We supply drive units to machine builders, who fit them into presses, feeders and lifts in place of air cylinders. We need an electric linear rod actuator: a rod that pushes and pulls under servo control.

1. 600 a year, in the middle of the price range.
2. Stroke 200 mm. Force 340 N continuous and 680 N peak, both ways, at up to 250 mm/s.
3. It must lift 10 kg and hold it when power is lost or the stop button is pressed.
4. Load across the rod end: 50 N retracted, falling to 20 N at full stroke. Heavier loads get the customer's own guide.
5. The rod end may turn no more than 1 degree either way.
6. Retracted length up to 650 mm, including rod thread and motor. Body up to 60 mm square; plugs and leads may stand 25 mm proud of it. Mass up to 3.5 kg.
7. It mounts by its front face to a plate with a 46 mm centring bore and four M4 screws on a 43 mm square. Tools fit a male M12 x 1.25 thread.
8. Customers stock one servo motor, which we supply fitted and they must be able to replace: 100 W, 220 V, 3,000 rpm, 0.32 N m rated, 0.64 N m peak. Its 40 mm flange has a 30 x 3 mm pilot, an 8 x 25 mm shaft and four holes on a 46 mm circle. It comes with or without a 24 V brake. The drive sits in their cabinet.
9. A 24 V signal just past each end of the stroke, adjustable on site, through three-pin M8 plugs.
10. Running into either end at full speed must not break anything.
11. Indoor use, IP40. Regreasing without dismantling.

---

**What the motor leaves me to work with**

The customer's motor fixes the power: 340 N at 250 mm/s is 85 W at the rod, out of 100 W. The transmission can lose only about 15%.

A plain trapezoidal screw of 5 mm lead runs at about 0.5 efficiency and gives 2π × 0.32 × 0.5 / 0.005 = 201 N, so it fails. A ball screw at 0.85 gives 342 N rated and 684 N peak. The lead follows from speed: 3,000 rpm × 5 mm = 250 mm/s. A 4 mm lead reaches only 200 mm/s, and a 10 mm lead gives only 171 N. I take a rolled 12 x 5 screw with its stock flanged nut.

A ball screw runs back under load, so I order the motor with its brake. Ten kilograms puts 98 N × 0.005 / 2π = 0.08 N m on it.

**In line or folded**

With the motor beside the barrel, the unit is short but at least 52 + 40 = 92 mm across, against 60 allowed. In line, the lengths add up to 49 (rod end) + 324 (barrel) + 22 + 8 (bearing block and plate) + 56 (coupling housing) + 123 (motor) = 582 mm. That fits, and it needs no belt.

**A barrel that is also the guide**

The barrel is 52 mm square with a 41 mm bore, which clears the nut's 40 mm flange. It is extruded in 6063-T6, because one die gives the bore, eight switch slots and two key grooves along the whole length. Milling undercut slots into 600 solid bars a year would be slow. The bore is then honed, and the ends are machined from it.

Something must stop the rod turning with the screw. Guide rods outside would use up the width, and a flat on the rod would spoil the round wiper's seal. Instead, two acetal keys on the piston run in the grooves. These lie on a diagonal: the wall is only 4.3 mm at the middle of a face, and a groove 2 mm deep would nearly halve it. The keys are 7.95 mm wide in 8.3 mm grooves, which allows about 0.5 degree of twist each way.

The worst torque comes from a fitter who tightens the tool with 40 N m and does not hold the rod. Over two flanks of 1.6 x 24 mm at 21 mm radius, that is 25 MPa; acetal yields at about 65. A 17 mm square on the rod stud takes the second spanner.

**Side load at full stroke**

The rod runs in a PTFE-lined bush in the front cap, and the piston on two split acetal rings. At full stroke the rear ring's middle is only 74 mm behind the bush's, while the load hangs 267 mm in front of it. The ring carries 20 × 267 / 74 = 72 N, or 0.24 MPa on the 40.9 x 7.4 mm between its chamfers. At 250 mm/s the PV is 0.06 MPa m/s, against about 0.1 for dry acetal. This is why the rating falls as the rod extends.

The rod is a 304 tube of 25 mm nominal diameter. Its thinnest section, the thread relief, has 71 mm², so 680 N gives 10 MPa. The screw runs up inside it, with an acetal guide on its free end.

**Thrust into the frame**

The rod occupies the front of the barrel, so the screw is held at the rear only. Two sealed angular contact bearings stand back to back in a milled 6061-T6 block and take thrust both ways. A flat plate could clamp their outer rings, but it would need shims to suit the bearings' width. A steel ring nut, M24 x 1, seats on them whatever that width is. A ground spacer and a lock nut clamp the inner rings.

Pushing puts the screw in compression. With a 9.7 mm root and 224 mm free at the front buffer, it buckles at π² × 206,000 × 435 / (4 × 224²) = 4.4 kN, even with its far end taken as free. That is well above 680 N, but only 1.3 times the run-on blow estimated below.

**Running into the ends**

There are 4 mm of overtravel at each end, then a polyurethane buffer. I estimate up to 3.5 kN on the front cap at full speed. The customer's mounting screws use the barrel's corner holes, so the cap cannot be bolted there. It screws into the bore by M42 x 1. The key grooves interrupt that thread, which leaves 3,500 / ((π × 42 − 2 × 8.3) × 7.5 / 2) = 8 MPa of shear. Three set screws lock it.

The same blow pulls on the four M4 screws that hold the block: 875 N each, or 100 MPa. The coupling is rated at 2 N m and sees an estimated 1.7, which is a thin margin.

**Sensing through the wall**

A ring magnet on the piston works through the aluminium on two switches that slide in the slots. Each switch is on within 5 mm of the magnet's middle and is set 6 mm beyond its end position, so it trips 1 mm outside the stroke. That leaves 3 mm before the buffer; I estimate 2.2 mm to stop. The leads run part of the way in the slots under cover strips, then outside the barrel with slack for resetting, and their M8 plugs are clipped to the block. Motor and encoder cables plug into the motor. No cable moves with the rod.

**Making the rest**

At 600 a year, round pieces are turned from bar or tube, and block, plate and housing are milled. Even 1,200 keys do not justify a mould, so they are milled from strip. Buffers are sliced from tube and the window is laser-cut. Screw, bearings, bush, wiper, coupling, switches and motor are bought.

**Assembly and service**

Piston, nut, rod, screw and bearing block are built up on the bench and slide into the barrel from behind. Four M4 x 35 screws pass the coupling housing's corners and clamp plate and block to the barrel. The front cap goes over the rod, and then coupling and motor follow.

To change the motor, the fitter props any hanging load, removes the window, releases the brake to turn the coupling's clamp screw upward, loosens it and takes out four M3 screws. For greasing, the rod is retracted: a port on top then lies over the nipple in the nut's flange.

**Check against the brief**

1. Volume: the processes suit 600 a year. Price: not costed.
2. Stroke 200 mm, met. Speed 250 mm/s, met at 3,000 rpm. Force: not met by calculation. The screw gives 342 and 684 N at 0.85 efficiency, with almost nothing spare, and the friction of the wiper, the keys and any side load comes off that. The keys alone cost about 0.2 × 0.32 / 0.021 = 3 N, more than the 2 N spare; the full loss is to be tested. The motor is fixed, so I can't release the unit until the buyer has chosen a lower force rating, or a 4 mm lead, which gives 427 N before friction but only 200 mm/s, and I have changed the model to suit. The model has neither change yet: its screw still has the 5 mm lead.
3. Lifting 10 kg: met, 98 N of 340. Holding: not shown yet. The brake's rated torque has to be checked against the 0.08 N m; the brake and the drop before it bites are to be tested.
4. Side load: met by calculation. Ring wear at full stroke is to be tested.
5. Twist: met, about 0.5 degree when new. It grows as the keys wear, and passes the 1 degree limit after less than 0.2 mm of wear; a running test has to set when the keys are changed.
6. Length 582 mm and body 52 mm square, met. The front switch's lead bows out 21 mm of the 25 allowed, met. The customer's motor plugs aren't in the model: they and their cables' bends have 26 + 25 - 2 = 49 mm beside the hoods, to be checked on their drawings. Mass: about 3.1 kg, met (barrel 0.98, motor 0.64, screw and nut 0.36, rod 0.33, the rest 0.75).
7. Pilot, screw pattern (four M4 on a 43 mm square) and rod thread (M12 x 1.25): met. The pilot is turned to 45.97 mm, because at a full 46 mm it might not enter the 46 mm bore.
8. Motor interface and replacement: met, with a 30 mm bore and four M3 threads on a 46 mm circle in the housing, and an 8 mm bore in the coupling. Where a load hangs, the replacement must have the brake too, and the manual has to say so.
9. Signals: adjustable and on M8 plugs, met. The trip points, 1 mm past each end, and stopping within 3 mm are to be tested.
10. Run-on: the stresses in the threads are low, but the margins of the coupling and of the screw against buckling are small, and the bearings take the blow too. Their static rating and the ball nut's have to be compared with the 3.5 kN before release; if either falls short, the buffers must be softer and longer. To be tested at both ends.
11. IP40: the breather slit is 0.8 mm, under the 1 mm limit; to be tested. Greasing: met, with the rod retracted only.

design.py (build123d, millimetres) builds the pieces and their assembly, and ends with product, the parts list, where each made piece names the folder of its shop programs. Its other words: bodies: what moves as one, the first standing still; joins: how the copies of a body hold; joints: a tree, each at 0 in the pose drawn; flexible: thin and springy; stops: copies that meet at the end of a range; couples: gears, screws, belts and cables; cables: drawn only; order: each copy with the way it comes from, and how far; show: about six seconds of the product at work; stands: false if it is held, hung or bolted down; mounted: what a wall, door or bench holds; yearly: how many are made in a year; spec: the ratings, loads, sizes and flows of such a product; drives: what moves each axis; tools: tool points with their payload; unit: two parts of one bought reducer or screw. Part 1 of 2:

FILE: design.py
"""Inline servo electric cylinder: 52 mm frame, 200 mm stroke, 12 x 5 ball screw, 100 W motor with brake.

The pieces on the axis are built along their own z, which points from the rod end to the motor; their own y points up.
"""
from math import cos, pi, radians, sin, sqrt, tan

from build123d import *


# ---- The axis
STROKE, OVERTRAVEL = 200, 4  # the overtravel lets it stop from full speed between a switch and its buffer
LEAD, EFFICIENCY = 5, 0.85
RATED_NM, PEAK_NM, MOTOR_RPM = 0.32, 0.64, 3000
PAYLOAD_KG = 10  # lifted along the axis; lying level, such a load rides on a guide of the user's
SIDE_LOAD = 50  # newtons across the retracted rod, falling to 20 at full stroke
RUN_ON_LOAD = 3500  # newtons, if it meets the front buffer at full speed

# ---- Shop standards
LEAD_IN, EDGE = 0.5, 0.3  # chamfers on bores and spigots, and on small edges
SLIP, SEAT_PLAY = 0.03, 0.1  # off every spigot; round loose rings
DRILL_POINT = 140
PITCH = {2: 0.4, 2.5: 0.45, 3: 0.5, 4: 0.7, 6: 1}
FINE_PITCH = 1
CLEARANCE = {2: 2.4, 2.5: 2.9, 3: 3.4, 4: 4.5}
COUNTERBORE = {2.5: 4.8, 4: 7.4}
DOWEL_D, DOWEL_PRESS, DOWEL_SLIP, DOWEL_DRILL, DOWEL_ROOM, DOWEL_CHIPS = 3, 2.98, 3.02, 2.8, 0.5, 1

# ---- Barrel
BODY, BODY_R, BARREL_L = 52, 3, 324
BORE = 41  # it clears the ball nut's flange, and is the core of the cap's thread
SLOT_PITCH, SLOT_MOUTH, SLOT_D, SLOT_SUNK = 29, 3, 4.3, 3  # C-slots for 4 mm round cylinder switches
HOLLOW_W, HOLLOW_DEEP = 21, 1.2
DIE_R = 0.4
GROOVE_W, GROOVE_FLOOR, GROOVE_TURN = 8.3, 22.5, 45  # two grooves on a diagonal, for the guide keys
PORT_SQUARE, PORT_M, PORT_THREAD, PORT_DRILL = 43, 4, 12, 15  # at the front, the mounting face: four M4 on a 43 square
CAP_M, MOUTH_D, MOUTH_L, MOUTH_THREAD = 42, 42.2, 7, 17  # the front cap screws in by M42 x 1
SET_M, SET_L, SET_X, SET_ANGLES = 3, 4, 5, (0, 90, 180)
GREASE_X, GREASE_SPOT_D = 303, 5.8
GREASE_M, GREASE_L, GREASE_HEAD_D, GREASE_HEAD_H, GREASE_SUNK = 4, 3, 5.5, 1.5, 1  # the plug's head seats in the spot face
BARREL_DOWEL_AT, BARREL_DOWEL_L, DOWEL_CLOCK = (17.2, -17.2), 8, 3.2  # the spigot centres, the dowel only clocks

# ---- Front cap
CAP_D, CAP_PROUD, CAP_MOUTH = 46, 2, 29.5
CAP_L, CAP_LAND_D = 32, 25.6
CAP_GROOVE_D, CAP_GROOVE_W, CAP_THREAD_L = 40.5, 4, 8  # the set screws lock it in the thread's relief
PIN_HOLE_D, PIN_HOLE_DEEP, CAP_PIN_PCD = 2.5, 2.5, 37.5  # for a pin spanner
WIPER_D, WIPER_W, WIPER_H, WIPER_GRIP = 33, 4.5, 6, 1  # rod wiper 25 x 33 x 4.5/6, with its lip as moulded
WIPER_Z, WIPER_GROOVE_W = 2, 4.7
BUSH_D, BUSH_L, BUSH_PRESS = 28, 20, 0.07  # ISO 3547 bush 25 x 28 x 20
BUFFER_SUNK = 2
FRONT_BUFFER_D, FRONT_BUFFER_BORE, FRONT_BUFFER_L = 36, 27, 4
REAR_BUFFER_D, REAR_BUFFER_BORE, REAR_BUFFER_L = 23, 14, 9

# ---- Rod and stud
ROD_D, ROD_PLAY, ROD_OUT = 25, 0.04, 14
ROD_BORE = 20.5  # honed, for the tip guide
ROD_M, ROD_THREAD, RELIEF_W, RELIEF_UNDER = 24, 11, 2, 1.4  # nine turns of fine thread are stronger than the tube's wall
SOCKET_M, SOCKET_THREAD, SOCKET_DEEP = 22, 14, 17
STUD_M, STUD_PITCH, STUD_L, STUD_THREAD = 12, 1.25, 23, 20.5  # rod end M12 x 1.25 as in ISO 15552
SQUARE_AF, SQUARE_D, SQUARE_L = 17, 22, 10
COLLAR_D, COLLAR_L = 24.5, 2  # just under the rod's size, so that the bush passes it however the thread centres
STUD_TAIL, STUD_HOLLOW, STUD_CHAMFER = 12, 15, 1
STUD_TURN, ROD_NUT_Z, ROD_NUT_AF, ROD_NUT_L = 43, 6, 18, 6

# ---- Piston, all of it
PISTON_D, PISTON_L, PISTON_TURN = 40.2, 62, GROOVE_TURN - 90
PISTON_PILOT, PISTON_SOCKET, PISTON_VENT_D = 5.5, 18, 3
RING_D, RING_ROOT, RING_W, RING_SLIT, RING_PLAY, RING_ZS, RING_TURNS = 40.9, 38, 8, 1.2, 0.1, (2, 52), (0, 180)
MAGNET_D, MAGNET_BORE, MAGNET_L, MAGNET_Z = 40, 37, 4, 11.6  # well ahead of the steel nut, which would skew its field
KEY_W, KEY_L, KEY_Z, KEY_FLOOR, KEY_H, KEY_PLAY, KEY_EDGE, KEY_ANGLES = 8, 32, 33.5, 15.5, 6.7, 0.05, 0.2, (90, 270)
KEY_M, KEY_SCREW_L, KEY_SCREW_PITCH, KEY_SEAT = 2.5, 8, 9, 3.5

# ---- Ball screw, with the catalogue nut of the SFS1205 pattern, all of it
SCREW_D, SCREW_LAND_D, SCREW_LAND_L, BALL_PCD, RACE_R = 12, 11.5, 12, 12.3, 1.3
NUT_D, NUT_BODY_L, NUT_FLANGE_D, NUT_FLANGE_AF, NUT_FLANGE_L, NUT_PCD, NUT_BORE = 24, 21, 40, 30, 10, 32, 12.1
NUT_M, NUT_SCREW_L, NUT_THREAD, NUT_DRILL, RETURN_D = 4, 16, 7.5, 10, 7
NUT_OIL_M, NUT_OIL_THREAD, NUT_OIL_D = 6, 7.5, 3
NIPPLE_L, NIPPLE_SUNK, NIPPLE_FUNNEL, NIPPLE_BORE = 6, 0.5, 3.5, 1.5
JOURNAL_D, JOURNAL_L, LOCK_THREAD_L, DRIVE_D, DRIVE_L, HOLD_AF, HOLD_DEEP = 8, 20, 9.5, 6, 19.5, 3, 4
TIP_D, TIP_L, CLIP_D, CLIP_T, CLIP_PLAY = 8, 13, 6, 0.7, 0.05
GUIDE_D, GUIDE_L, GUIDE_X, GUIDE_PLAY, GUIDE_FLOAT, VENT_D, VENT_PCD = 20.2, 10, 36, 0.1, 0.3, 2, 14

# ---- Bearing block, gland and gland plate
BLOCK_L, PLATE_L = 22, 8
BLOCK_SPIGOT, BLOCK_SCREW_L, BOSS_D, BOSS_L = 5, 35, 27, 3
GAP_SEAL_D, BEARING_RELIEF_D, BEARING_RELIEF = 12, 18.5, 1  # block and gland close round the shaft as gap seals
BREATHER_D, BREATHER_DEEP, BREATHER_DOWN = 10, 0.8, 24  # under 1 mm for IP40
BEARING_D, BEARING_W, INNER_RING_D, OUTER_RING_BORE, SEAL_SUNK = 22, 7, 12.5, 19, 0.3  # 708 A 2RZ
SPACER_D, SPACER_L = 11.5, 7.5
LOCK_NUT_AF, LOCK_NUT_D, LOCK_NUT_L, LOCK_M, LOCK_SCREW_L, LOCK_Z, LOCK_PAD_D, LOCK_PAD_L = 14, 17, 6.5, 3, 3, 4, 2.4, 1.2  # RN8
GLAND_M, GLAND_L, GLAND_NOSE, GLAND_PIN_PCD = 24, 6.5, 2, 17.5  # a ring nut M24 x 1
GLAND_THREAD, GLAND_ROOM, GLAND_CORE = 7.5, 7, 9  # depths in the block; the gland seats on the rings before it meets the tap's run-out
PLATE_SPIGOT, PLATE_SEAT = 3, 3.6  # the metal under a screw's head
GLAND_DOWEL_AT, GLAND_DOWEL_L = (8.5, -16.5), 16

# ---- Coupling housing and window
HOUSING, HOUSING_R, HOUSING_L = 40, 4, 56
HOUSING_M, HOUSING_PCD, HOUSING_SCREW_L, HOUSING_THREAD, HOUSING_DRILL = 4, 42, 10, 7.5, 9.7
PANE_L, PANE_W, PANE_T, PANE_R, PANE_PLAY = 40, 30, 2, 2, 0.6
OPENING_L, OPENING_W, OPENING_R, NOTCH_D = 34, 19, 5, 4
PANE_M, PANE_SCREW_L, PANE_THREAD, PANE_DRILL = 2, 6, 5, 6
PANE_SCREWS = ((-15.5, 12), (15.5, -12))  # along the axis and across, from the pane's middle

# ---- Coupling, all of it
COUPLING_D, COUPLING_L, HUB_L, DISC_T, DISC_GAP, POST_D, POST_PCD = 25, 31, 11, 0.4, 0.8, 3.5, 18
CLAMP_M, CLAMP_L, CLAMP_OFF, CLAMP_SEAT, CLAMP_Z, CLAMP_SLIT = 2.5, 10, 7, 3.5, 4, 1

# ---- Servo motor: 40 flange, pilot 30, shaft 8 x 25, four holes on a 46 circle
MOTOR, MOTOR_L, MOTOR_FLANGE, MOTOR_R, FLUTE_AT, FLUTE_R, RIB_R = 40, 123, 5, 2, 12.5, 3, 2
MOTOR_END, END_COVER_L, SEAM = 1, 2.5, 0.3
PILOT_D, PILOT_L, SHAFT_D, SHAFT_L, MOTOR_PCD, MOTOR_HOLE = 30, 3, 8, 25, 46, 3.5
MOTOR_M, MOTOR_SCREW_L, MOTOR_THREAD, MOTOR_DRILL, MOTOR_SPOT_D, MOTOR_SEAT_Z = 3, 10, 8.5, 10.5, 6, 3.3
ROOM_D, ROOMS, SHAFT_IN, SHAFT_PLAY, AIR_GAP = 34, ((10, 100), (103, 121)), 114, 0.05, 0.4
STATOR_L, ROTOR_D, ROTOR_Z, ROTOR_L = 48, 18, 14, 40
BRAKE_L, BRAKE_DISC_D, BRAKE_DISC_Z, BRAKE_DISC_T = 20, 27, 94, 2.5
READER_D, READER_L, CODE_DISC_D, CODE_DISC_Z, CODE_DISC_T = 30, 15, 22, 109, 1
EARTH_M, EARTH_L, EARTH_PAD_D, EARTH_DOWN = 3, 5, 8, 12
HOOD_NEAR, HOOD_W, HOOD_R = -11, 13, 0.8
POWER_Z, POWER_SIDE, POWER_NOSE = 52, ((0, 0), (0, 9), (7.5, 15), (24.5, 15), (33, 8), (33, 0)), 5
ENCODER_Z, ENCODER_SIDE = 98, ((0, 0), (0, 8.5), (15, 15), (23, 8), (23, 0))
SOCKET_W, SOCKET_H, SOCKET_UP, SOCKET_SUNK, SOCKET_KEY, POWER_SOCKET, ENCODER_SOCKET = 14, 7, 5.5, 6, 1, 18, 13
ENCODER_PINS, ENCODER_PIN_D, PIN_ROWS = 5, 0.8, 2.8
POWER_COLUMNS, POWER_ROWS, CAVITY = (-4.8, -1.2, 4.8), 3.6, 2.6  # earth and U, V and W, and the brake pair set apart
POWER_PIN_D, POWER_PIN_L, EARTH_PIN_L = 1.2, 4, 5.5
HOOD_M, HOOD_THREAD, POWER_LOCKS, ENCODER_LOCKS = 2, 5, ((8.5, 5.5), (27.5, 5.5)), ((3, 5.5), (15, 11.5))  # for the plugs' screws
DUCT_L, DUCT_W, DUCT_Y, PHASE_LEAD_D, THIN_LEAD_D, LEAD_SPREAD, LEAD_UP = 11, 4, 4, 2.4, 1.6, 3, 11

# ---- Limit switches, each with its stock 0.3 m lead and M8 plug, all of it
SWITCH_L, SWITCH_D, SWITCH_NECK, SWITCH_M, SWITCH_SCREW_L, SWITCH_SCREW_Z = 22, 4, 2.6, 2, 4, 3
SWITCH_REACH, TRIP = 5, 1  # it is on (2.8 mT) within 5 of the magnet's middle, and is set to trip 1 outside the stroke
LEAD_D, LEAD_BEND, LEAD_BOW = 2.4, 8, 20
COVER_L, COVER_DEEP, COVER_XS = 80, 2.5, (70, 160)
PLUG_D, PLUG_L, PLUG_TAIL_D, PLUG_TAIL, PLUG_M, PLUG_THREAD, PLUG_UP = 9, 32, 5, 7, 8, 8, 6.5
PLUG_MOUTH, PLUG_MOUTH_L, PLUG_PIN_D, PLUG_PIN_PCD, PLUG_PIN_ANGLES = 5.6, 6.5, 1, 3.4, (-15, 90, 195)
P_CLIP_T, P_CLIP_W, P_CLIP_REACH, P_CLIP_Z, P_CLIP_M, P_CLIP_SCREW_L, P_CLIP_THREAD, P_CLIP_DRILL = 1.2, 9.5, 9, 13, 3, 8, 7, 9

# ---- Places along the axis, rod retracted; the barrel's front face is x = 0
AXIS_Z = BODY / 2
HOLLOW_FLOOR = BODY / 2 - HOLLOW_DEEP
X_BLOCK = BARREL_L
X_PLATE = X_BLOCK + BLOCK_L
X_HOUSING = X_PLATE + PLATE_L
X_MOTOR = X_HOUSING + HOUSING_L
X_PANE = X_HOUSING + HOUSING_L / 2
SEAT_DEEP = 2 * BEARING_W + GLAND_ROOM
X_BEARING = X_PLATE + BOSS_L - SEAT_DEEP
X_SPACER = X_BEARING + 2 * BEARING_W
X_LOCK_NUT = X_SPACER + SPACER_L
X_COUPLING = X_BEARING + JOURNAL_L + LOCK_THREAD_L + DRIVE_L - HUB_L
X_REAR_BUFFER = X_BLOCK - BLOCK_SPIGOT + BUFFER_SUNK - REAR_BUFFER_L
X_FLANGE = X_REAR_BUFFER - OVERTRAVEL - NUT_FLANGE_L
X_PISTON = X_FLANGE - PISTON_L
X_FRONT_BUFFER = CAP_L - CAP_PROUD - BUFFER_SUNK
X_MAGNET = X_PISTON + MAGNET_Z + RING_PLAY / 2
X_STUD = -ROD_OUT - COLLAR_L - SQUARE_L - STUD_L
X_REAR_SWITCH = X_MAGNET + MAGNET_L / 2 + TRIP + SWITCH_REACH
X_FRONT_SWITCH = X_MAGNET + MAGNET_L / 2 - STROKE - TRIP - SWITCH_REACH
CAP_THREAD_Z = CAP_PROUD + SET_X + CAP_GROOVE_W / 2
ROD_L = ROD_OUT + X_PISTON + PISTON_SOCKET
NUT_SEAT_Z = PISTON_L - NUT_BODY_L - LEAD_IN
KEY_SCREW_ZS = (KEY_Z - KEY_SCREW_PITCH / 2, KEY_Z + KEY_SCREW_PITCH / 2)
SLOT_Y, PLUG_Y = BODY / 2 - SLOT_SUNK, BODY / 2 + P_CLIP_T + PLUG_D / 2
P_CLIP_UPS = (PLUG_UP + P_CLIP_REACH, -PLUG_UP - P_CLIP_REACH)
# A switch's screw bears on the slot's root and lifts it against the lips
SWITCH_LIFT = sum(side * sqrt((d / 2 + DIE_R) ** 2 - (SLOT_MOUTH / 2 + DIE_R) ** 2) for side, d in ((1, SLOT_D), (-1, SWITCH_D)))
STATOR_Z, BRAKE_Z, READER_Z = ROOMS[0][0], ROOMS[0][1] - BRAKE_L, ROOMS[1][0]
DUCT_ZS = (POWER_Z + POWER_SOCKET, ENCODER_Z + ENCODER_SOCKET)


def corners(side):
    return [(x * side / 2, y * side / 2) for x, y in ((1, 1), (-1, 1), (-1, -1), (1, -1))]


def bolt_circle(d, start=0):
    return [(d / 2 * cos(radians(start + a)), d / 2 * sin(radians(start + a))) for a in range(0, 360, 90)]


PORTS = corners(PORT_SQUARE)
NUT_SCREWS, HOUSING_SCREWS, MOTOR_SCREWS = bolt_circle(NUT_PCD, 45), bolt_circle(HOUSING_PCD, 45), bolt_circle(MOTOR_PCD, 45)
PISTON_SCREWS = bolt_circle(NUT_PCD, 45 - PISTON_TURN)
CAP_PINS, GLAND_PINS = bolt_circle(CAP_PIN_PCD)[1::2], bolt_circle(GLAND_PIN_PCD)[1::2]
VENTS, BREATHER_AT = bolt_circle(VENT_PCD), (0, -BREATHER_DOWN)


# ---- Sketches and hole forms
def half_section(points):
    """The half section of a round piece, from (diameter, z) corners."""
    with BuildSketch(Plane.XZ) as section:
        with BuildLine():
            Polyline([(d / 2, z) for d, z in points], close=True)
        make_face()
    return section.sketch


def ring_section(outside, bore, length, edge=0):
    if not edge:
        return half_section([(bore, 0), (outside, 0), (outside, length), (bore, length)])
    e = edge
    return half_section([(bore, e), (bore + 2 * e, 0), (outside - 2 * e, 0), (outside, e), (outside, length - e),
                         (outside - 2 * e, length), (bore + 2 * e, length), (bore, length - e)])


def sleeve_section(outside, bore, length):
    """A ring that is parted from the bar: its bore has a lead-in at the top only."""
    e = EDGE
    return half_section([(bore, 0), (outside - 2 * e, 0), (outside, e), (outside, length - e),
                         (outside - 2 * e, length), (bore + 2 * e, length), (bore, length - e)])


def tap_drill(m):
    return m - PITCH[m]


def point_length(d):
    return d / 2 / tan(radians(DRILL_POINT / 2))


def tapped_hole(m, thread, drill):
    """A blind tapped hole that runs down from z = 0."""
    core = tap_drill(m)
    with BuildPart() as hole:
        revolve(half_section([(0, 0), (m, 0), (m, -thread), (core, -thread), (core, -drill), (0, -drill - point_length(core))]), Axis.Z)
    return hole.part


def dowel_hole(d, deep):
    """A blind reamed hole with a lead-in that runs down from z = 0."""
    with BuildPart() as hole:
        revolve(half_section([(0, 0), (d + 2 * EDGE, 0), (d, -EDGE), (d, -deep), (DOWEL_DRILL, -deep), (DOWEL_DRILL, -deep - DOWEL_CHIPS),
                              (0, -deep - DOWEL_CHIPS - point_length(DOWEL_DRILL))]), Axis.Z)
    return hole.part


def pin_hole():
    """A drilled hole for a pin spanner that runs down from z = 0."""
    with BuildPart() as hole:
        revolve(half_section([(0, 0), (PIN_HOLE_D, 0), (PIN_HOLE_D, -PIN_HOLE_DEEP), (0, -PIN_HOLE_DEEP - point_length(PIN_HOLE_D))]), Axis.Z)
    return hole.part


def front(z, spots):
    """Places for holes that enter a face which looks toward the rod end."""
    return Locations([Location((x, y, z), (180, 0, 0)) for x, y in spots])


def rear(z, spots):
    """Places for holes that enter a face which looks toward the motor."""
    return Locations([(x, y, z) for x, y in spots])


def radial(angle, radius, z, aside=0):
    """A place whose z points away from the axis; 0 degrees is the far side, 90 the top."""
    return Rot(0, 0, angle) * Pos(radius, aside, z) * Rot(0, 90, 0)


def barrel_section(bore=BORE):
    """The extruded section."""
    hollow_r = (HOLLOW_W ** 2 / 4 + HOLLOW_DEEP ** 2) / (2 * HOLLOW_DEEP)
    with BuildSketch() as section:
        RectangleRounded(BODY, BODY, BODY_R)
        with PolarLocations(HOLLOW_FLOOR + hollow_r, 4):
            Circle(hollow_r, mode=Mode.SUBTRACT)
        with PolarLocations(BODY / 2 - SLOT_SUNK, 4):
            with GridLocations(0, SLOT_PITCH, 1, 2):
                Circle(SLOT_D / 2, mode=Mode.SUBTRACT)
                Rectangle(2 * SLOT_SUNK, SLOT_MOUTH, align=(Align.MIN, Align.CENTER), mode=Mode.SUBTRACT)
        lips = [v for v in section.vertices() if abs(min(abs(v.X), abs(v.Y)) - SLOT_PITCH / 2) < SLOT_D / 2]
        fillet(lips, DIE_R)
        Circle(bore / 2, mode=Mode.SUBTRACT)
        Rectangle(2 * GROOVE_FLOOR, GROOVE_W, GROOVE_TURN, mode=Mode.SUBTRACT)
        across = Vector(0, 1).rotate(Axis.Z, GROOVE_TURN)
        fillet([v for v in section.vertices() if abs(abs(Vector(v).dot(across)) - GROOVE_W / 2) < 0.01 and Vector(v).length < HOLLOW_FLOOR], DIE_R)
    return section.sketch


# ---- Made pieces
def make_barrel():
    c = LEAD_IN
    with BuildPart() as barrel:
        extrude(barrel_section(), BARREL_L)
        # Mouth and thread for the front cap; lead-in for the piston and the block's spigot
        revolve(half_section([(0, 0), (MOUTH_D + 2 * EDGE, 0), (MOUTH_D, EDGE), (MOUTH_D, MOUTH_L), (CAP_M, MOUTH_L),
                              (CAP_M, MOUTH_THREAD), (0, MOUTH_THREAD)]), Axis.Z, mode=Mode.SUBTRACT)
        revolve(half_section([(0, BARREL_L), (BORE + 2 * c, BARREL_L), (BORE - 2 * c, BARREL_L - 2 * c), (0, BARREL_L - 2 * c)]),
                Axis.Z, mode=Mode.SUBTRACT)
        with front(0, PORTS):
            add(tapped_hole(PORT_M, PORT_THREAD, PORT_DRILL), mode=Mode.SUBTRACT)
        with rear(BARREL_L, PORTS):
            add(tapped_hole(PORT_M, PORT_THREAD, PORT_DRILL), mode=Mode.SUBTRACT)
        with rear(BARREL_L, [BARREL_DOWEL_AT]):
            CounterSinkHole(DOWEL_CLOCK / 2, DOWEL_CLOCK / 2 + EDGE, BARREL_DOWEL_L / 2 + DOWEL_CHIPS, 90)
        with Locations([radial(angle, BODY / 2, SET_X) for angle in SET_ANGLES]):
            Hole(SET_M / 2, BODY / 4)
        # With the plug out, a grease gun's needle reaches the nut's nipple through this port
        with Locations(radial(90, HOLLOW_FLOOR, GREASE_X)):
            CounterBoreHole(GREASE_M / 2, GREASE_SPOT_D / 2, GREASE_SUNK, BODY / 4)
    return barrel.part


def make_front_cap():
    c, spigot, seat_end = LEAD_IN, BORE - SLIP, CAP_L - BUFFER_SUNK
    thread_end, pilot = CAP_THREAD_Z + CAP_THREAD_L, CAP_D - SLIP
    with BuildPart() as cap:
        # The flange seats and closes the key grooves, the thread takes the end stop's blow, the spigot centres
        revolve(half_section([(0, 0), (pilot - 2 * c, 0), (pilot, c), (pilot, CAP_PROUD), (CAP_M, CAP_PROUD), (CAP_M, thread_end - c),
                              (spigot, thread_end), (spigot, CAP_L - c), (spigot - 2 * c, CAP_L), (0, CAP_L)]), Axis.Z)
        # Groove for the set screws
        revolve(Pos(0, 0, CAP_THREAD_Z - CAP_GROOVE_W) * ring_section(CAP_D, CAP_GROOVE_D, CAP_GROOVE_W), Axis.Z, mode=Mode.SUBTRACT)
        with front(0, CAP_PINS):
            add(pin_hole(), mode=Mode.SUBTRACT)
        # Mouth, wiper groove, land, bush seat and buffer recess
        revolve(half_section([(0, 0), (CAP_MOUTH + 2 * c, 0), (CAP_MOUTH, c), (CAP_MOUTH, WIPER_Z), (WIPER_D, WIPER_Z),
                              (WIPER_D, WIPER_Z + WIPER_GROOVE_W), (CAP_LAND_D, WIPER_Z + WIPER_GROOVE_W),
                              (CAP_LAND_D, seat_end - BUSH_L), (BUSH_D, seat_end - BUSH_L), (BUSH_D, seat_end - c),
                              (BUSH_D + 2 * c, seat_end), (FRONT_BUFFER_D + SEAT_PLAY, seat_end),
                              (FRONT_BUFFER_D + SEAT_PLAY, CAP_L - EDGE), (FRONT_BUFFER_D + SEAT_PLAY + 2 * EDGE, CAP_L), (0, CAP_L)]),
                Axis.Z, mode=Mode.SUBTRACT)
    return cap.part


def make_rod():
    d, c, relief, core = ROD_D - ROD_PLAY, LEAD_IN, ROD_M - RELIEF_UNDER, SOCKET_M - FINE_PITCH
    thread_from = ROD_L - ROD_THREAD
    with BuildPart() as rod:
        revolve(half_section([(ROD_BORE, 0), (d - 2 * EDGE, 0), (d, EDGE), (d, thread_from - RELIEF_W - c), (d - 2 * c, thread_from - RELIEF_W),
                              (relief, thread_from - RELIEF_W), (relief, thread_from), (ROD_M, thread_from), (ROD_M, ROD_L - RELIEF_UNDER / 2),
                              (relief, ROD_L), (ROD_BORE + 2 * EDGE, ROD_L), (ROD_BORE, ROD_L - EDGE)]), Axis.Z)
        # Threaded socket for the stud
        revolve(half_section([(0, 0), (SOCKET_M, 0), (SOCKET_M, SOCKET_THREAD), (core, SOCKET_THREAD), (core, SOCKET_DEEP),
                              (core - 2 * c, SOCKET_DEEP + c), (0, SOCKET_DEEP + c)]), Axis.Z, mode=Mode.SUBTRACT)
    return rod.part


def make_rod_stud():
    d, relief, c = COLLAR_D, SOCKET_M - RELIEF_UNDER, STUD_CHAMFER
    collar, tail = STUD_L + SQUARE_L, STUD_L + SQUARE_L + COLLAR_L
    with BuildPart() as stud:
        revolve(half_section([(0, 0), (STUD_M - 2 * c, 0), (STUD_M, c), (STUD_M, STUD_L), (SQUARE_D - 2 * LEAD_IN, STUD_L),
                              (SQUARE_D, STUD_L + LEAD_IN), (SQUARE_D, collar), (d - 2 * LEAD_IN, collar), (d, collar + LEAD_IN), (d, tail),
                              (relief, tail), (relief, tail + RELIEF_W), (SOCKET_M, tail + RELIEF_W), (SOCKET_M, tail + STUD_TAIL - c),
                              (SOCKET_M - 2 * c, tail + STUD_TAIL), (STUD_HOLLOW, tail + STUD_TAIL), (STUD_HOLLOW, tail),
                              (0, tail - point_length(STUD_HOLLOW))]), Axis.Z)
        # Spanner square
        with BuildSketch(Plane.XY.offset(STUD_L)):
            Circle(ROD_D / 2)
            Rectangle(SQUARE_AF, SQUARE_AF, mode=Mode.SUBTRACT)
        extrude(amount=SQUARE_L, mode=Mode.SUBTRACT)
    return stud.part


def make_piston():
    c, relief = LEAD_IN, PISTON_SOCKET - RELIEF_W
    with BuildPart() as piston:
        revolve(half_section([(0, 0), (PISTON_D - 2 * c, 0), (PISTON_D, c), (PISTON_D, PISTON_L - c), (PISTON_D - 2 * c, PISTON_L), (0, PISTON_L)]), Axis.Z)
        # Grooves for the wear rings and the magnet
        for z in RING_ZS:
            revolve(Pos(0, 0, z) * ring_section(BORE, RING_ROOT, RING_W + RING_PLAY), Axis.Z, mode=Mode.SUBTRACT)
        revolve(Pos(0, 0, MAGNET_Z) * ring_section(BORE, MAGNET_BORE, MAGNET_L + RING_PLAY), Axis.Z, mode=Mode.SUBTRACT)
        # Rod pilot, rod thread with its relief, and the ball nut's seat
        revolve(half_section([(0, 0), (ROD_D + 2 * c, 0), (ROD_D, c), (ROD_D, PISTON_PILOT), (ROD_M, PISTON_PILOT + c), (ROD_M, relief),
                              (ROD_M + EDGE, relief), (ROD_M + EDGE, PISTON_SOCKET), (ROD_BORE, PISTON_SOCKET), (ROD_BORE, NUT_SEAT_Z),
                              (NUT_D, NUT_SEAT_Z), (NUT_D, PISTON_L - c), (NUT_D + 2 * c, PISTON_L), (0, PISTON_L)]), Axis.Z, mode=Mode.SUBTRACT)
        with rear(PISTON_L, PISTON_SCREWS):
            add(tapped_hole(NUT_M, NUT_THREAD, NUT_DRILL), mode=Mode.SUBTRACT)
        # Pockets and screw holes for the two guide keys
        with BuildSketch(*[Plane(radial(angle, KEY_FLOOR, KEY_Z)) for angle in KEY_ANGLES]):
            SlotOverall(KEY_L, KEY_W)
        extrude(amount=KEY_H, mode=Mode.SUBTRACT)
        with Locations([radial(angle, KEY_FLOOR, z) for angle in KEY_ANGLES for z in KEY_SCREW_ZS]):
            Hole(KEY_M / 2, KEY_FLOOR / 2)
        # The air in the rod passes out between the wear rings, and from there along the keys' grooves
        with Locations(radial(0, PISTON_D / 2, KEY_Z)):
            Hole(PISTON_VENT_D / 2, PISTON_D / 2)
    return piston.part


def make_guide_key():
    with BuildPart() as key:
        with BuildSketch():
            SlotOverall(KEY_L - KEY_PLAY, KEY_W - KEY_PLAY)
        extrude(amount=KEY_H)
        chamfer(key.edges().group_by(Axis.Z)[0] + key.edges().group_by(Axis.Z)[-1], KEY_EDGE)
        with Locations((0, 0, KEY_H)), GridLocations(KEY_SCREW_PITCH, 0, 2, 1):
            CounterBoreHole(CLEARANCE[KEY_M] / 2, COUNTERBORE[KEY_M] / 2, KEY_H - KEY_SEAT)
    return key.part


def make_wear_ring():
    with BuildPart() as ring:
        revolve(half_section([(RING_ROOT, 0), (RING_D - 2 * EDGE, 0), (RING_D, EDGE), (RING_D, RING_W - EDGE),
                              (RING_D - 2 * EDGE, RING_W), (RING_ROOT, RING_W)]), Axis.Z)
        # The slit lets it spring over the piston
        Box(RING_D, RING_SLIT, RING_W, align=(Align.MIN, Align.CENTER, Align.MIN), mode=Mode.SUBTRACT)
    return ring.part


def make_tip_guide():
    with BuildPart() as guide:
        revolve(sleeve_section(GUIDE_D, TIP_D, GUIDE_L), Axis.Z)
        # Vents for the air in the rod
        with rear(GUIDE_L, VENTS):
            Hole(VENT_D / 2)
    return guide.part


def make_front_buffer():
    with BuildPart() as buffer:
        revolve(ring_section(FRONT_BUFFER_D, FRONT_BUFFER_BORE, FRONT_BUFFER_L), Axis.Z)
    return buffer.part


def make_rear_buffer():
    with BuildPart() as buffer:
        revolve(ring_section(REAR_BUFFER_D, REAR_BUFFER_BORE, REAR_BUFFER_L), Axis.Z)
    return buffer.part


def make_shaft_spacer():
    with BuildPart() as spacer:
        revolve(sleeve_section(SPACER_D, JOURNAL_D + SEAT_PLAY, SPACER_L), Axis.Z)
    return spacer.part


def make_bearing_block():
    c, recess, end, core = LEAD_IN, REAR_BUFFER_D + SEAT_PLAY, BLOCK_L + BOSS_L, GLAND_M - FINE_PITCH
    shoulder = end - SEAT_DEEP
    with BuildPart() as block:
        with BuildSketch():
            RectangleRounded(BODY, BODY, BODY_R)
        extrude(amount=BLOCK_L)
        # Spigot for the barrel, boss for the gland plate
        with BuildSketch():
            Circle((BORE - SLIP) / 2)
        extrude(amount=-BLOCK_SPIGOT)
        chamfer(block.edges().group_by(Axis.Z)[0], c)
        with BuildSketch(Plane.XY.offset(BLOCK_L)):
            Circle((BOSS_D - SLIP) / 2)
        extrude(amount=BOSS_L)
        chamfer(block.edges().group_by(Axis.Z)[-1], EDGE)
        # Buffer recess, gap seal, bearing seat with its lead-in, and the gland's thread
        revolve(half_section([(0, -BLOCK_SPIGOT), (recess + 2 * EDGE, -BLOCK_SPIGOT), (recess, EDGE - BLOCK_SPIGOT),
                              (recess, BUFFER_SUNK - BLOCK_SPIGOT), (GAP_SEAL_D, BUFFER_SUNK - BLOCK_SPIGOT), (GAP_SEAL_D, shoulder - BEARING_RELIEF),
                              (BEARING_RELIEF_D, shoulder - BEARING_RELIEF), (BEARING_RELIEF_D, shoulder), (BEARING_D, shoulder),
                              (BEARING_D, end - GLAND_CORE - EDGE), (core, end - GLAND_CORE),
                              (core, end - GLAND_THREAD), (GLAND_M, end - GLAND_THREAD), (GLAND_M, end), (0, end)]), Axis.Z, mode=Mode.SUBTRACT)
        with rear(BLOCK_L, PORTS):
            Hole(CLEARANCE[PORT_M] / 2)
        with rear(BLOCK_L, [GLAND_DOWEL_AT]):
            add(dowel_hole(DOWEL_SLIP, (GLAND_DOWEL_L - PLATE_L) / 2 + DOWEL_ROOM), mode=Mode.SUBTRACT)
        with front(0, [BARREL_DOWEL_AT]):
            add(dowel_hole(DOWEL_PRESS, BARREL_DOWEL_L / 2 + DOWEL_ROOM), mode=Mode.SUBTRACT)
        # Breather: a flute along the spigot, and a slit from it to the underside
        with front(-BLOCK_SPIGOT, [BREATHER_AT]):
            Hole(BREATHER_D / 2, BLOCK_SPIGOT + BREATHER_DEEP)
        with Locations([radial(0, BODY / 2, P_CLIP_Z, up) for up in P_CLIP_UPS]):
            add(tapped_hole(P_CLIP_M, P_CLIP_THREAD, P_CLIP_DRILL), mode=Mode.SUBTRACT)
    return block.part


def make_bearing_gland():
    """A ring nut that clamps the outer rings, whatever their width; z = 0 is the face of its nose."""
    c, relief = LEAD_IN, BEARING_RELIEF / 2
    with BuildPart() as gland:
        revolve(half_section([(GAP_SEAL_D, relief), (BEARING_RELIEF_D, relief), (BEARING_RELIEF_D, 0), (BEARING_D, 0), (GLAND_M, GLAND_NOSE),
                              (GLAND_M, GLAND_L - c), (GLAND_M - 2 * c, GLAND_L), (GAP_SEAL_D, GLAND_L)]), Axis.Z)
        with rear(GLAND_L, GLAND_PINS):
            add(pin_hole(), mode=Mode.SUBTRACT)
    return gland.part


def make_gland_plate():
    """It sits on the block's boss and carries the coupling housing on its spigot."""
    with BuildPart() as plate:
        with BuildSketch():
            RectangleRounded(BODY, BODY, BODY_R)
        extrude(amount=PLATE_L)
        with BuildSketch(Plane.XY.offset(PLATE_L)):
            Circle((PILOT_D - SLIP) / 2)
        extrude(amount=PLATE_SPIGOT)
        chamfer(plate.edges().group_by(Axis.Z)[-1], EDGE)
        with front(0, [(0, 0)]):
            CounterSinkHole(BOSS_D / 2, BOSS_D / 2 + EDGE, counter_sink_angle=90)
        # The block screws go in from behind, past the housing's corners; the housing screws from the front
        with rear(PLATE_L, PORTS):
            CounterBoreHole(CLEARANCE[PORT_M] / 2, COUNTERBORE[PORT_M] / 2, PLATE_L - PLATE_SEAT)
        with front(0, HOUSING_SCREWS):
            CounterBoreHole(CLEARANCE[HOUSING_M] / 2, COUNTERBORE[HOUSING_M] / 2, PLATE_L - PLATE_SEAT)
        with front(0, [GLAND_DOWEL_AT]):
            CounterSinkHole(DOWEL_PRESS / 2, DOWEL_D / 2 + EDGE, counter_sink_angle=90)
    return plate.part


def make_coupling_housing():
    c, middle = LEAD_IN, HOUSING_L / 2
    with BuildPart() as housing:
        with BuildSketch():
            RectangleRounded(HOUSING, HOUSING, HOUSING_R)
        extrude(amount=HOUSING_L)
        # One bore centres both the plate's spigot and the motor's pilot
        revolve(half_section([(0, 0), (PILOT_D + 2 * c, 0), (PILOT_D, c), (PILOT_D, HOUSING_L - c), (PILOT_D + 2 * c, HOUSING_L), (0, HOUSING_L)]),
                Axis.Z, mode=Mode.SUBTRACT)
        with front(0, HOUSING_SCREWS):
            add(tapped_hole(HOUSING_M, HOUSING_THREAD, HOUSING_DRILL), mode=Mode.SUBTRACT)
        with rear(HOUSING_L, MOTOR_SCREWS):
            add(tapped_hole(MOTOR_M, MOTOR_THREAD, MOTOR_DRILL), mode=Mode.SUBTRACT)
        with front(0, [GLAND_DOWEL_AT]):
            add(dowel_hole(DOWEL_SLIP, (GLAND_DOWEL_L - PLATE_L) / 2 + DOWEL_ROOM), mode=Mode.SUBTRACT)
        # Recess for the window with its pry notch, and the opening under it
        top = Plane((0, HOUSING / 2, middle), x_dir=(0, 0, 1), z_dir=(0, 1, 0))
        with BuildSketch(top):
            RectangleRounded(PANE_L + PANE_PLAY, PANE_W + PANE_PLAY, PANE_R)
            with Locations((PANE_L / 2, 0)):
                Circle(NOTCH_D / 2)
        extrude(amount=-PANE_T, mode=Mode.SUBTRACT)
        with BuildSketch(top):
            RectangleRounded(OPENING_L, OPENING_W, OPENING_R)
        extrude(amount=-HOUSING / 2, mode=Mode.SUBTRACT)
        with Locations(top.offset(-PANE_T)), Locations(*PANE_SCREWS):
            add(tapped_hole(PANE_M, PANE_THREAD, PANE_DRILL), mode=Mode.SUBTRACT)
    return housing.part


def make_window():
    with BuildPart() as window:
        with BuildSketch():
            RectangleRounded(PANE_L, PANE_W, PANE_R)
            with Locations(*PANE_SCREWS):
                Circle(CLEARANCE[PANE_M] / 2, mode=Mode.SUBTRACT)
        extrude(amount=PANE_T)
    return window.part


# ---- Bought units
def make_ball_screw():
    """Rolled 12 x 5, with the ends machined by its supplier; z = 0 is the bearing shoulder."""
    c, tip_end = LEAD_IN, GUIDE_X + GUIDE_L - X_BEARING
    tip, journal = tip_end - TIP_L, TIP_D - GUIDE_PLAY
    groove_to = tip_end - GUIDE_L - GUIDE_FLOAT
    groove_from, drive = groove_to - CLIP_T - CLIP_PLAY, JOURNAL_L + LOCK_THREAD_L
    with BuildPart() as screw:
        revolve(half_section([(0, tip), (journal - 2 * c, tip), (journal, tip + c), (journal, groove_from), (CLIP_D, groove_from),
                              (CLIP_D, groove_to), (journal, groove_to), (journal, tip_end), (SCREW_D - 2 * c, tip_end), (SCREW_D, tip_end + c),
                              (SCREW_D, -SCREW_LAND_L), (SCREW_LAND_D, -SCREW_LAND_L), (SCREW_LAND_D, 0), (JOURNAL_D, 0),
                              (JOURNAL_D, drive - c), (JOURNAL_D - 2 * c, drive), (DRIVE_D, drive), (DRIVE_D, drive + DRIVE_L - c),
                              (DRIVE_D - 2 * c, drive + DRIVE_L), (0, drive + DRIVE_L)]), Axis.Z)
        # A hexagon key holds it here while the lock nut is tightened
        extrude(hexagon(HOLD_AF, drive + DRIVE_L), -HOLD_DEEP, mode=Mode.SUBTRACT)
        # The ball race, one turn at a time
        with BuildLine() as helix:
            Helix(LEAD, LEAD, BALL_PCD / 2)
        with BuildSketch(Plane.XZ, mode=Mode.PRIVATE) as race:
            with Locations((BALL_PCD / 2, 0)):
                Circle(RACE_R)
        turn = sweep(race.sketch, helix.line, is_frenet=True, mode=Mode.PRIVATE)
        with Locations([(0, 0, z) for z in range(tip_end - LEAD // 2, -SCREW_LAND_L - LEAD, LEAD)]):
            add(turn, mode=Mode.SUBTRACT)
    return screw.part


def make_ball_nut():
    """z = 0 is the flange's seating face."""
    c, d = LEAD_IN, NUT_D - SLIP
    with BuildPart() as nut:
        revolve(half_section([(NUT_BORE, -NUT_BODY_L), (d - 2 * c, -NUT_BODY_L), (d, c - NUT_BODY_L), (d, 0), (NUT_FLANGE_D, 0),
                              (NUT_FLANGE_D, NUT_FLANGE_L - c), (NUT_FLANGE_D - 2 * c, NUT_FLANGE_L), (NUT_BORE, NUT_FLANGE_L)]), Axis.Z)
        Box(NUT_FLANGE_AF, 2 * NUT_FLANGE_D, 4 * NUT_BODY_L, mode=Mode.INTERSECT)
        with rear(NUT_FLANGE_L, NUT_SCREWS):
            Hole(CLEARANCE[NUT_M] / 2, NUT_FLANGE_L)
        # Ball returns, one to each circuit
        with Locations([radial(120 * i - 60, d / 2, -(i + 1) * LEAD) for i in range(3)]):
            Hole(RETURN_D / 2, 2 * LEAD_IN)
        # The oil hole leads to the race, and lies under the barrel's grease port when the rod is retracted
        with Locations(radial(90, NUT_FLANGE_D / 2, NUT_FLANGE_L / 2)):
            CounterBoreHole(NUT_OIL_D / 2, NUT_OIL_M / 2, NUT_OIL_THREAD, NUT_FLANGE_D / 2)
    return nut.part


def make_grease_nipple():
    """Its taper thread draws tight below the flange's rim; z = 0 is its top. Ball and spring are left out"""
    with BuildPart() as nipple:
        revolve(half_section([(NIPPLE_FUNNEL, 0), (NUT_OIL_M, 0), (NUT_OIL_M, LEAD_IN - NIPPLE_L), (NUT_OIL_M - 2 * LEAD_IN, -NIPPLE_L),
                              (NIPPLE_BORE, -NIPPLE_L), (NIPPLE_BORE, (NIPPLE_BORE - NIPPLE_FUNNEL) / 2)]), Axis.Z)
        # Slot for the driver
        Box(NUT_OIL_M, LEAD_IN, 2 * LEAD_IN, mode=Mode.SUBTRACT)
    return nipple.part


def make_grease_plug():
    """z = 0 is the face of its head that seats."""
    with BuildPart() as plug:
        revolve(half_section([*shank(GREASE_M, GREASE_L), (GREASE_HEAD_D, 0), (GREASE_HEAD_D, GREASE_HEAD_H - EDGE),
                              (GREASE_HEAD_D - 2 * EDGE, GREASE_HEAD_H), (0, GREASE_HEAD_H)]), Axis.Z)
        extrude(hexagon(GREASE_M / 2, GREASE_HEAD_H), -GREASE_M / 2, mode=Mode.SUBTRACT)
    return plug.part


def make_lock_nut():
    """z = 0 is its ground face; the set screw lies in a corner of the square."""
    with BuildPart() as nut:
        revolve(ring_section(LOCK_NUT_D, JOURNAL_D, LOCK_NUT_L, EDGE), Axis.Z)
        Box(LOCK_NUT_AF, LOCK_NUT_AF, 4 * LOCK_NUT_L, rotation=(0, 0, 45), mode=Mode.INTERSECT)
        with Locations(radial(90, LOCK_NUT_D / 2, LOCK_Z)):
            CounterBoreHole(LOCK_PAD_D / 2, LOCK_M / 2, (LOCK_NUT_D - JOURNAL_D - LOCK_PAD_L) / 2, LOCK_NUT_D / 2)
    return nut.part


def make_lock_pad():
    with BuildPart() as pad:
        Cylinder(LOCK_PAD_D / 2, LOCK_PAD_L, align=(Align.CENTER, Align.CENTER, Align.MIN))
    return pad.part


def make_inner_ring():
    with BuildPart() as ring:
        revolve(ring_section(INNER_RING_D, JOURNAL_D, BEARING_W, EDGE), Axis.Z)
    return ring.part


def make_outer_ring():
    """With a seal on each side, sunk under its faces, and the room that balls, cage and grease take between them."""
    e, w, lip = EDGE, BEARING_W, INNER_RING_D + SEAT_PLAY
    with BuildPart() as ring:
        revolve(half_section([(lip, SEAL_SUNK), (OUTER_RING_BORE, SEAL_SUNK), (OUTER_RING_BORE, 0), (BEARING_D - 2 * e, 0), (BEARING_D, e), (BEARING_D, w - e),
                              (BEARING_D - 2 * e, w), (OUTER_RING_BORE, w), (OUTER_RING_BORE, w - SEAL_SUNK), (lip, w - SEAL_SUNK)]), Axis.Z)
    return ring.part


def make_rod_bush():
    with BuildPart() as bush:
        revolve(ring_section(BUSH_D + BUSH_PRESS, ROD_D, BUSH_L, EDGE), Axis.Z)
    return bush.part


def make_wiper():
    """z = 0 is the front of its body; the lip stands ahead of it."""
    lip, lip_d = WIPER_W - WIPER_H, ROD_D - WIPER_GRIP
    with BuildPart() as wiper:
        revolve(half_section([(lip_d, lip), (lip_d + 2, lip), (CAP_MOUTH - LEAD_IN, 0), (WIPER_D, 0), (WIPER_D, WIPER_W),
                              (ROD_D + 1, WIPER_W), (ROD_D + 1, LEAD_IN), (lip_d, lip + LEAD_IN)]), Axis.Z)
    return wiper.part


def make_magnet_ring():
    with BuildPart() as ring:
        revolve(ring_section(MAGNET_D, MAGNET_BORE, MAGNET_L), Axis.Z)
        # The slit lets it spring into its groove
        Box(MAGNET_D, EDGE, MAGNET_L, align=(Align.MIN, Align.CENTER, Align.MIN), mode=Mode.SUBTRACT)
    return ring.part


def make_coupling():
    """Two slit clamp hubs and a middle ring, joined by two packs of steel discs."""
    pack = DISC_T + 2 * DISC_GAP
    with BuildPart() as coupling:
        for z, bore, clamp in ((0, DRIVE_D, CLAMP_Z), (COUPLING_L - HUB_L, SHAFT_D, COUPLING_L - CLAMP_Z)):
            revolve(Pos(0, 0, z) * ring_section(COUPLING_D, bore, HUB_L, EDGE), Axis.Z)
            with Locations((0, 0, z)):
                Box(COUPLING_D, CLAMP_SLIT, HUB_L, align=(Align.MIN, Align.CENTER, Align.MIN), mode=Mode.SUBTRACT)
            with Locations(radial(90, COUPLING_D / 2, clamp, -CLAMP_OFF)):
                CounterBoreHole(CLEARANCE[CLAMP_M] / 2, COUNTERBORE[CLAMP_M] / 2, COUPLING_D / 2 - CLAMP_SEAT, COUPLING_D / 2)
                Hole(CLAMP_M / 2, COUPLING_D)
        for z, length in ((HUB_L + DISC_GAP, DISC_T), (HUB_L + pack, COUPLING_L - 2 * (HUB_L + pack)), (COUPLING_L - HUB_L - DISC_GAP - DISC_T, DISC_T)):
            revolve(Pos(0, 0, z) * ring_section(COUPLING_D, SHAFT_D + 1, length), Axis.Z)
        # Each pack is bolted to its hub on one diameter and to the middle ring on the other
        for z, turn in ((HUB_L, 90), (HUB_L + DISC_GAP + DISC_T, 0), (COUPLING_L - HUB_L - pack, 0), (COUPLING_L - HUB_L - DISC_GAP, 90)):
            with BuildSketch(Plane.XY.offset(z)):
                with PolarLocations(POST_PCD / 2, 2, turn):
                    Circle(POST_D / 2)
            extrude(amount=DISC_GAP)
    return coupling.part


def make_motor_case():
    """z = 0 is the flange's face."""
    with BuildPart() as case:
        with BuildSketch() as body:
            Rectangle(MOTOR, 2 * FLUTE_AT)
            Rectangle(2 * FLUTE_AT, MOTOR)
            fillet(body.vertices().filter_by(lambda v: max(abs(v.X), abs(v.Y)) > FLUTE_AT + 1), RIB_R)
            fillet(body.vertices().filter_by(lambda v: max(abs(v.X), abs(v.Y)) < FLUTE_AT + 1), FLUTE_R)
        extrude(amount=MOTOR_L)
        chamfer(case.edges().group_by(Axis.Z)[-1], MOTOR_END)
        # Seam of the end cover
        with BuildSketch(Plane.XY.offset(MOTOR_L - END_COVER_L)):
            Circle(MOTOR)
            add(offset(body.sketch, -SEAM, mode=Mode.PRIVATE), mode=Mode.SUBTRACT)
        extrude(amount=-SEAM, mode=Mode.SUBTRACT)
        with BuildSketch():
            RectangleRounded(MOTOR, MOTOR, MOTOR_R)
        extrude(amount=MOTOR_FLANGE)
        with BuildSketch():
            Circle((PILOT_D - SLIP) / 2)
        extrude(amount=-PILOT_L)
        chamfer(case.edges().group_by(Axis.Z)[0], EDGE)
        with rear(MOTOR_FLANGE, MOTOR_SCREWS):
            CounterBoreHole(MOTOR_HOLE / 2, MOTOR_SPOT_D / 2, MOTOR_FLANGE - MOTOR_SEAT_Z, MOTOR_FLANGE)
        # Rooms for stator and brake, and for the encoder, each with a duct for its leads
        with front(-PILOT_L, [(0, 0)]):
            Hole((SHAFT_D + SHAFT_PLAY) / 2, PILOT_L + READER_Z)
        for start, end in ROOMS:
            with BuildSketch(Plane.XY.offset(start)):
                Circle(ROOM_D / 2)
            extrude(amount=end - start, mode=Mode.SUBTRACT)
        with Locations([(HOOD_NEAR + DUCT_Y, MOTOR / 2, z) for z in DUCT_ZS]):
            Box(DUCT_W, MOTOR / 2, DUCT_L, mode=Mode.SUBTRACT)
        # Pad for the earth screw, under the power duct
        pad = Plane(radial(90, -EARTH_DOWN, DUCT_ZS[0], -HOOD_NEAR - DUCT_Y))
        with BuildSketch(pad):
            Circle(EARTH_PAD_D / 2)
        extrude(amount=EARTH_DOWN - ROOM_D / 2 - LEAD_IN)
        with Locations(pad):
            Hole(EARTH_M / 2, EARTH_L + 1)
    return case.part


def make_motor_shaft():
    """With the rotor's magnets, the brake disc and the encoder's disc."""
    with BuildPart() as shaft:
        with BuildSketch(Plane.XY.offset(-SHAFT_L)):
            Circle(SHAFT_D / 2)
        extrude(amount=SHAFT_L + SHAFT_IN)
        chamfer(shaft.edges().group_by(Axis.Z)[0], LEAD_IN)
        for d, z, length in ((ROTOR_D, ROTOR_Z, ROTOR_L), (BRAKE_DISC_D, BRAKE_DISC_Z, BRAKE_DISC_T), (CODE_DISC_D, CODE_DISC_Z, CODE_DISC_T)):
            with BuildSketch(Plane.XY.offset(z)):
                Circle(d / 2)
            extrude(amount=length)
    return shaft.part


def make_motor_stator():
    with BuildPart() as stator:
        revolve(ring_section(ROOM_D, ROTOR_D + 2 * AIR_GAP, STATOR_L), Axis.Z)
    return stator.part


def make_disc_case(d, length, disc_d, disc_z, disc_t):
    """A ring round the motor's shaft, with room for one of its discs."""
    with BuildPart() as case:
        revolve(ring_section(d, SHAFT_D + 2 * AIR_GAP, length), Axis.Z)
        with BuildSketch(Plane.XY.offset(disc_z - AIR_GAP)):
            Circle(disc_d / 2 + AIR_GAP)
        extrude(amount=disc_t + 2 * AIR_GAP, mode=Mode.SUBTRACT)
    return case.part


def make_motor_brake():
    return make_disc_case(ROOM_D, BRAKE_L, BRAKE_DISC_D, BRAKE_DISC_Z - BRAKE_Z, BRAKE_DISC_T)


def make_motor_encoder():
    return make_disc_case(READER_D, READER_L, CODE_DISC_D, CODE_DISC_Z - READER_Z, CODE_DISC_T)


def hood_face(x, sunk=0):
    """The far side of a hood, where its socket opens."""
    return Plane((x, HOOD_W - sunk, SOCKET_UP), x_dir=(1, 0, 0), z_dir=(0, 1, 0))

def hood_shell(side, nose, socket_x, locks):
    """A connector hood: x along the motor, z up."""
    with BuildPart() as hood:
        with BuildSketch(Plane.XZ):
            with BuildLine():
                Polyline(side, close=True)
            make_face()
        extrude(amount=HOOD_W, dir=(0, 1, 0))
        if nose:
            with Locations(Location((0, HOOD_W, 0), 45)):
                Box(nose * sqrt(2), nose * sqrt(2), MOTOR, mode=Mode.SUBTRACT)
        fillet([e for e in hood.edges() if e.center().Z > 0.1], HOOD_R)
        # Two screws hold the plug on
        with Locations([Location((x, HOOD_W, z), (-90, 0, 0)) for x, z in locks]):
            Hole(HOOD_M / 2, HOOD_THREAD)
        # Duct from the pins' tails down into the motor
        with Locations((socket_x, DUCT_Y, 0)):
            Box(DUCT_L, DUCT_W, 2 * SOCKET_UP, mode=Mode.SUBTRACT)
    return hood.part


def make_power_hood():
    """Each pin stands in a cavity of its own, for 5 of clearance and 14 of creepage; the uneven columns key the plug, and earth makes first."""
    earth, *live = [(x, side * POWER_ROWS / 2) for x in POWER_COLUMNS for side in (1, -1)]
    with BuildPart() as hood:
        add(hood_shell(POWER_SIDE, POWER_NOSE, POWER_SOCKET, POWER_LOCKS))
        with BuildSketch(hood_face(POWER_SOCKET)):
            with Locations(earth, *live):
                Rectangle(CAVITY, CAVITY)
        extrude(amount=-SOCKET_SUNK, mode=Mode.SUBTRACT)
        for pins, length in (([earth], EARTH_PIN_L), (live, POWER_PIN_L)):
            with BuildSketch(hood_face(POWER_SOCKET, SOCKET_SUNK)):
                with Locations(*pins):
                    Circle(POWER_PIN_D / 2)
            extrude(amount=length)
    return hood.part


def make_encoder_hood():
    """Two cut corners key its socket."""
    with BuildPart() as hood:
        add(hood_shell(ENCODER_SIDE, 0, ENCODER_SOCKET, ENCODER_LOCKS))
        with BuildSketch(hood_face(ENCODER_SOCKET)) as socket:
            Rectangle(SOCKET_W, SOCKET_H)
            chamfer(socket.vertices().group_by(Axis.Y)[0], SOCKET_KEY)
        extrude(amount=-SOCKET_SUNK, mode=Mode.SUBTRACT)
        with BuildSketch(hood_face(ENCODER_SOCKET, SOCKET_SUNK)):
            with GridLocations(SOCKET_W / (ENCODER_PINS + 1), PIN_ROWS, ENCODER_PINS, 2):
                Circle(ENCODER_PIN_D / 2)
        extrude(amount=SOCKET_SUNK - SOCKET_KEY)
    return hood.part


def make_limit_switch():
    """Its round body bears on the slot's lips; its neck points along x, out of the slot."""
    with BuildPart() as switch:
        with BuildSketch():
            Circle(SWITCH_D / 2)
            Rectangle(SLOT_SUNK - EDGE, SWITCH_NECK, align=(Align.MIN, Align.CENTER))
        extrude(amount=SWITCH_L)
        with Locations(radial(0, 0, SWITCH_SCREW_Z)):
            Hole(SWITCH_M / 2, SLOT_SUNK)
    return switch.part


def make_switch_plug():
    """M8 plug to IEC 61076-2-104, keyed by the pattern of its pins; the lead enters at z = 0."""
    shoulder, floor = PLUG_L - PLUG_THREAD, PLUG_L - PLUG_MOUTH_L
    with BuildPart() as plug:
        revolve(half_section([(0, 0), (PLUG_TAIL_D, 0), (PLUG_D, PLUG_TAIL), (PLUG_D, shoulder), (PLUG_M, shoulder), (PLUG_M, PLUG_L - LEAD_IN),
                              (PLUG_M - 2 * LEAD_IN, PLUG_L), (PLUG_MOUTH, PLUG_L), (PLUG_MOUTH, floor), (0, floor)]), Axis.Z)
        with BuildSketch(Plane.XY.offset(floor)):
            with Locations([bolt_circle(PLUG_PIN_PCD, angle)[0] for angle in PLUG_PIN_ANGLES]):
                Circle(PLUG_PIN_D / 2)
        extrude(amount=PLUG_MOUTH_L - LEAD_IN)
    return plug.part


def make_plug_clip():
    """A P-clip that its screw has drawn shut round the z axis; its two tabs lie along y as one"""
    outer = PLUG_D / 2 + P_CLIP_T
    with BuildPart() as clip:
        with BuildSketch():
            Circle(outer)
            with Locations((-outer, 0)):
                Rectangle(2 * P_CLIP_T, P_CLIP_REACH + P_CLIP_W / 2, align=(Align.MIN, Align.MIN))
            Circle(PLUG_D / 2, mode=Mode.SUBTRACT)
        extrude(amount=P_CLIP_W / 2, both=True)
        with Locations(radial(0, 0, 0, P_CLIP_REACH)):
            Hole(CLEARANCE[P_CLIP_M] / 2)
    return clip.part


def make_slot_cover():
    """It snaps under the slot's lips and keeps the lead in; z lies on the slot's centre, x points out."""
    with BuildPart() as cover:
        with BuildSketch():
            with Locations((SWITCH_LIFT, 0)):
                Circle(SWITCH_D / 2)
            Rectangle(SLOT_SUNK, SLOT_MOUTH, align=(Align.MIN, Align.CENTER))
            with Locations((SLOT_SUNK, 0)):
                Rectangle(COVER_DEEP, SLOT_D, align=(Align.MAX, Align.CENTER), mode=Mode.INTERSECT)
        extrude(amount=COVER_L)
    return cover.part


# ---- Standard parts
HEX_KEY = {2: 1.5, 2.5: 2, 3: 2.5, 4: 3}
CAP_HEAD = {2.5: 4.5, 3: 5.5, 4: 7}


def shank(m, length):
    return [(0, -length), (0.77 * m, -length), (m, 0.12 * m - length), (m, 0)]


def hexagon(across_flats, z):
    with BuildSketch(Plane.XY.offset(z)) as sketch:
        RegularPolygon(across_flats / 2, 6, major_radius=False)
    return sketch.sketch


def make_cap_screw(m, length):
    head = CAP_HEAD[m]
    with BuildPart() as screw:
        revolve(half_section([*shank(m, length), (head, 0), (head, 0.9 * m), (head - 0.2 * m, m), (0, m)]), Axis.Z)
        extrude(hexagon(HEX_KEY[m], m), -0.55 * m, mode=Mode.SUBTRACT)
    return screw.part


def make_button_screw(m, length):
    head, high = 1.9 * m, 0.55 * m
    with BuildPart() as screw:
        revolve(half_section([*shank(m, length), (head, 0), (head, 0.15 * high), (0.9 * head, 0.45 * high),
                              (0.7 * head, 0.8 * high), (0.45 * head, high), (0, high)]), Axis.Z)
        extrude(hexagon(m - 1, high), -0.65 * high, mode=Mode.SUBTRACT)
    return screw.part


def make_pan_screw(m, length):
    head, high = 2 * m, 0.8 * m
    with BuildPart() as screw:
        revolve(half_section([*shank(m, length), (head, 0), (head, high), (0, high)]), Axis.Z)
        fillet(screw.edges().group_by(Axis.Z)[-1], high / 2)
        with BuildSketch(Plane.XY.offset(high)):
            Rectangle(m, m / 4)
            Rectangle(m / 4, m)
        extrude(amount=-0.6 * high, mode=Mode.SUBTRACT)
    return screw.part


def make_set_screw(m, length):
    with BuildPart() as screw:
        revolve(half_section([*shank(m, length), (0, 0)]), Axis.Z)
        extrude(hexagon(m / 2, 0), -0.4 * length, mode=Mode.SUBTRACT)
    return screw.part


def make_nut(m, across_flats, high):
    over, bevel = across_flats / cos(radians(30)), 0.06 * across_flats
    with BuildPart() as nut:
        revolve(half_section([(m, 0), (across_flats - 0.1, 0), (over + 0.1, bevel), (over + 0.1, high - bevel), (across_flats - 0.1, high), (m, high)]), Axis.Z)
        extrude(hexagon(across_flats, 0), high, mode=Mode.INTERSECT)
    return nut.part


def make_dowel(length):
    with BuildPart() as dowel:
        Cylinder(DOWEL_D / 2, length, align=(Align.CENTER, Align.CENTER, Align.MIN))
        chamfer(dowel.edges().filter_by(GeomType.CIRCLE), EDGE)
    return dowel.part


def make_e_clip():
    with BuildPart() as clip:
        with BuildSketch():
            Circle(CLIP_D)
            Circle(CLIP_D / 2, mode=Mode.SUBTRACT)
            Rectangle(CLIP_D, 0.88 * CLIP_D, align=(Align.MIN, Align.CENTER), mode=Mode.SUBTRACT)
        extrude(amount=CLIP_T)
    return clip.part


def at(x, across=0, up=0):
    """A place beside the axis, with z toward the motor and y up."""
    return Location(Plane((x, across, AXIS_Z + up), x_dir=(0, 1, 0), z_dir=(1, 0, 0)))


if __name__ == "__main__":
    wear_ring, inner_ring, outer_ring = make_wear_ring(), make_inner_ring(), make_outer_ring()
    limit_switch, switch_plug, plug_clip, slot_cover = make_limit_switch(), make_switch_plug(), make_plug_clip(), make_slot_cover()
    guide_key, clip_screw = make_guide_key(), make_button_screw(P_CLIP_M, P_CLIP_SCREW_L)
    block_screw = make_cap_screw(PORT_M, BLOCK_SCREW_L)
    housing_screw, nut_screw = make_cap_screw(HOUSING_M, HOUSING_SCREW_L), make_cap_screw(NUT_M, NUT_SCREW_L)
    key_screw, clamp_screw = make_cap_screw(KEY_M, KEY_SCREW_L), make_cap_screw(CLAMP_M, CLAMP_L)
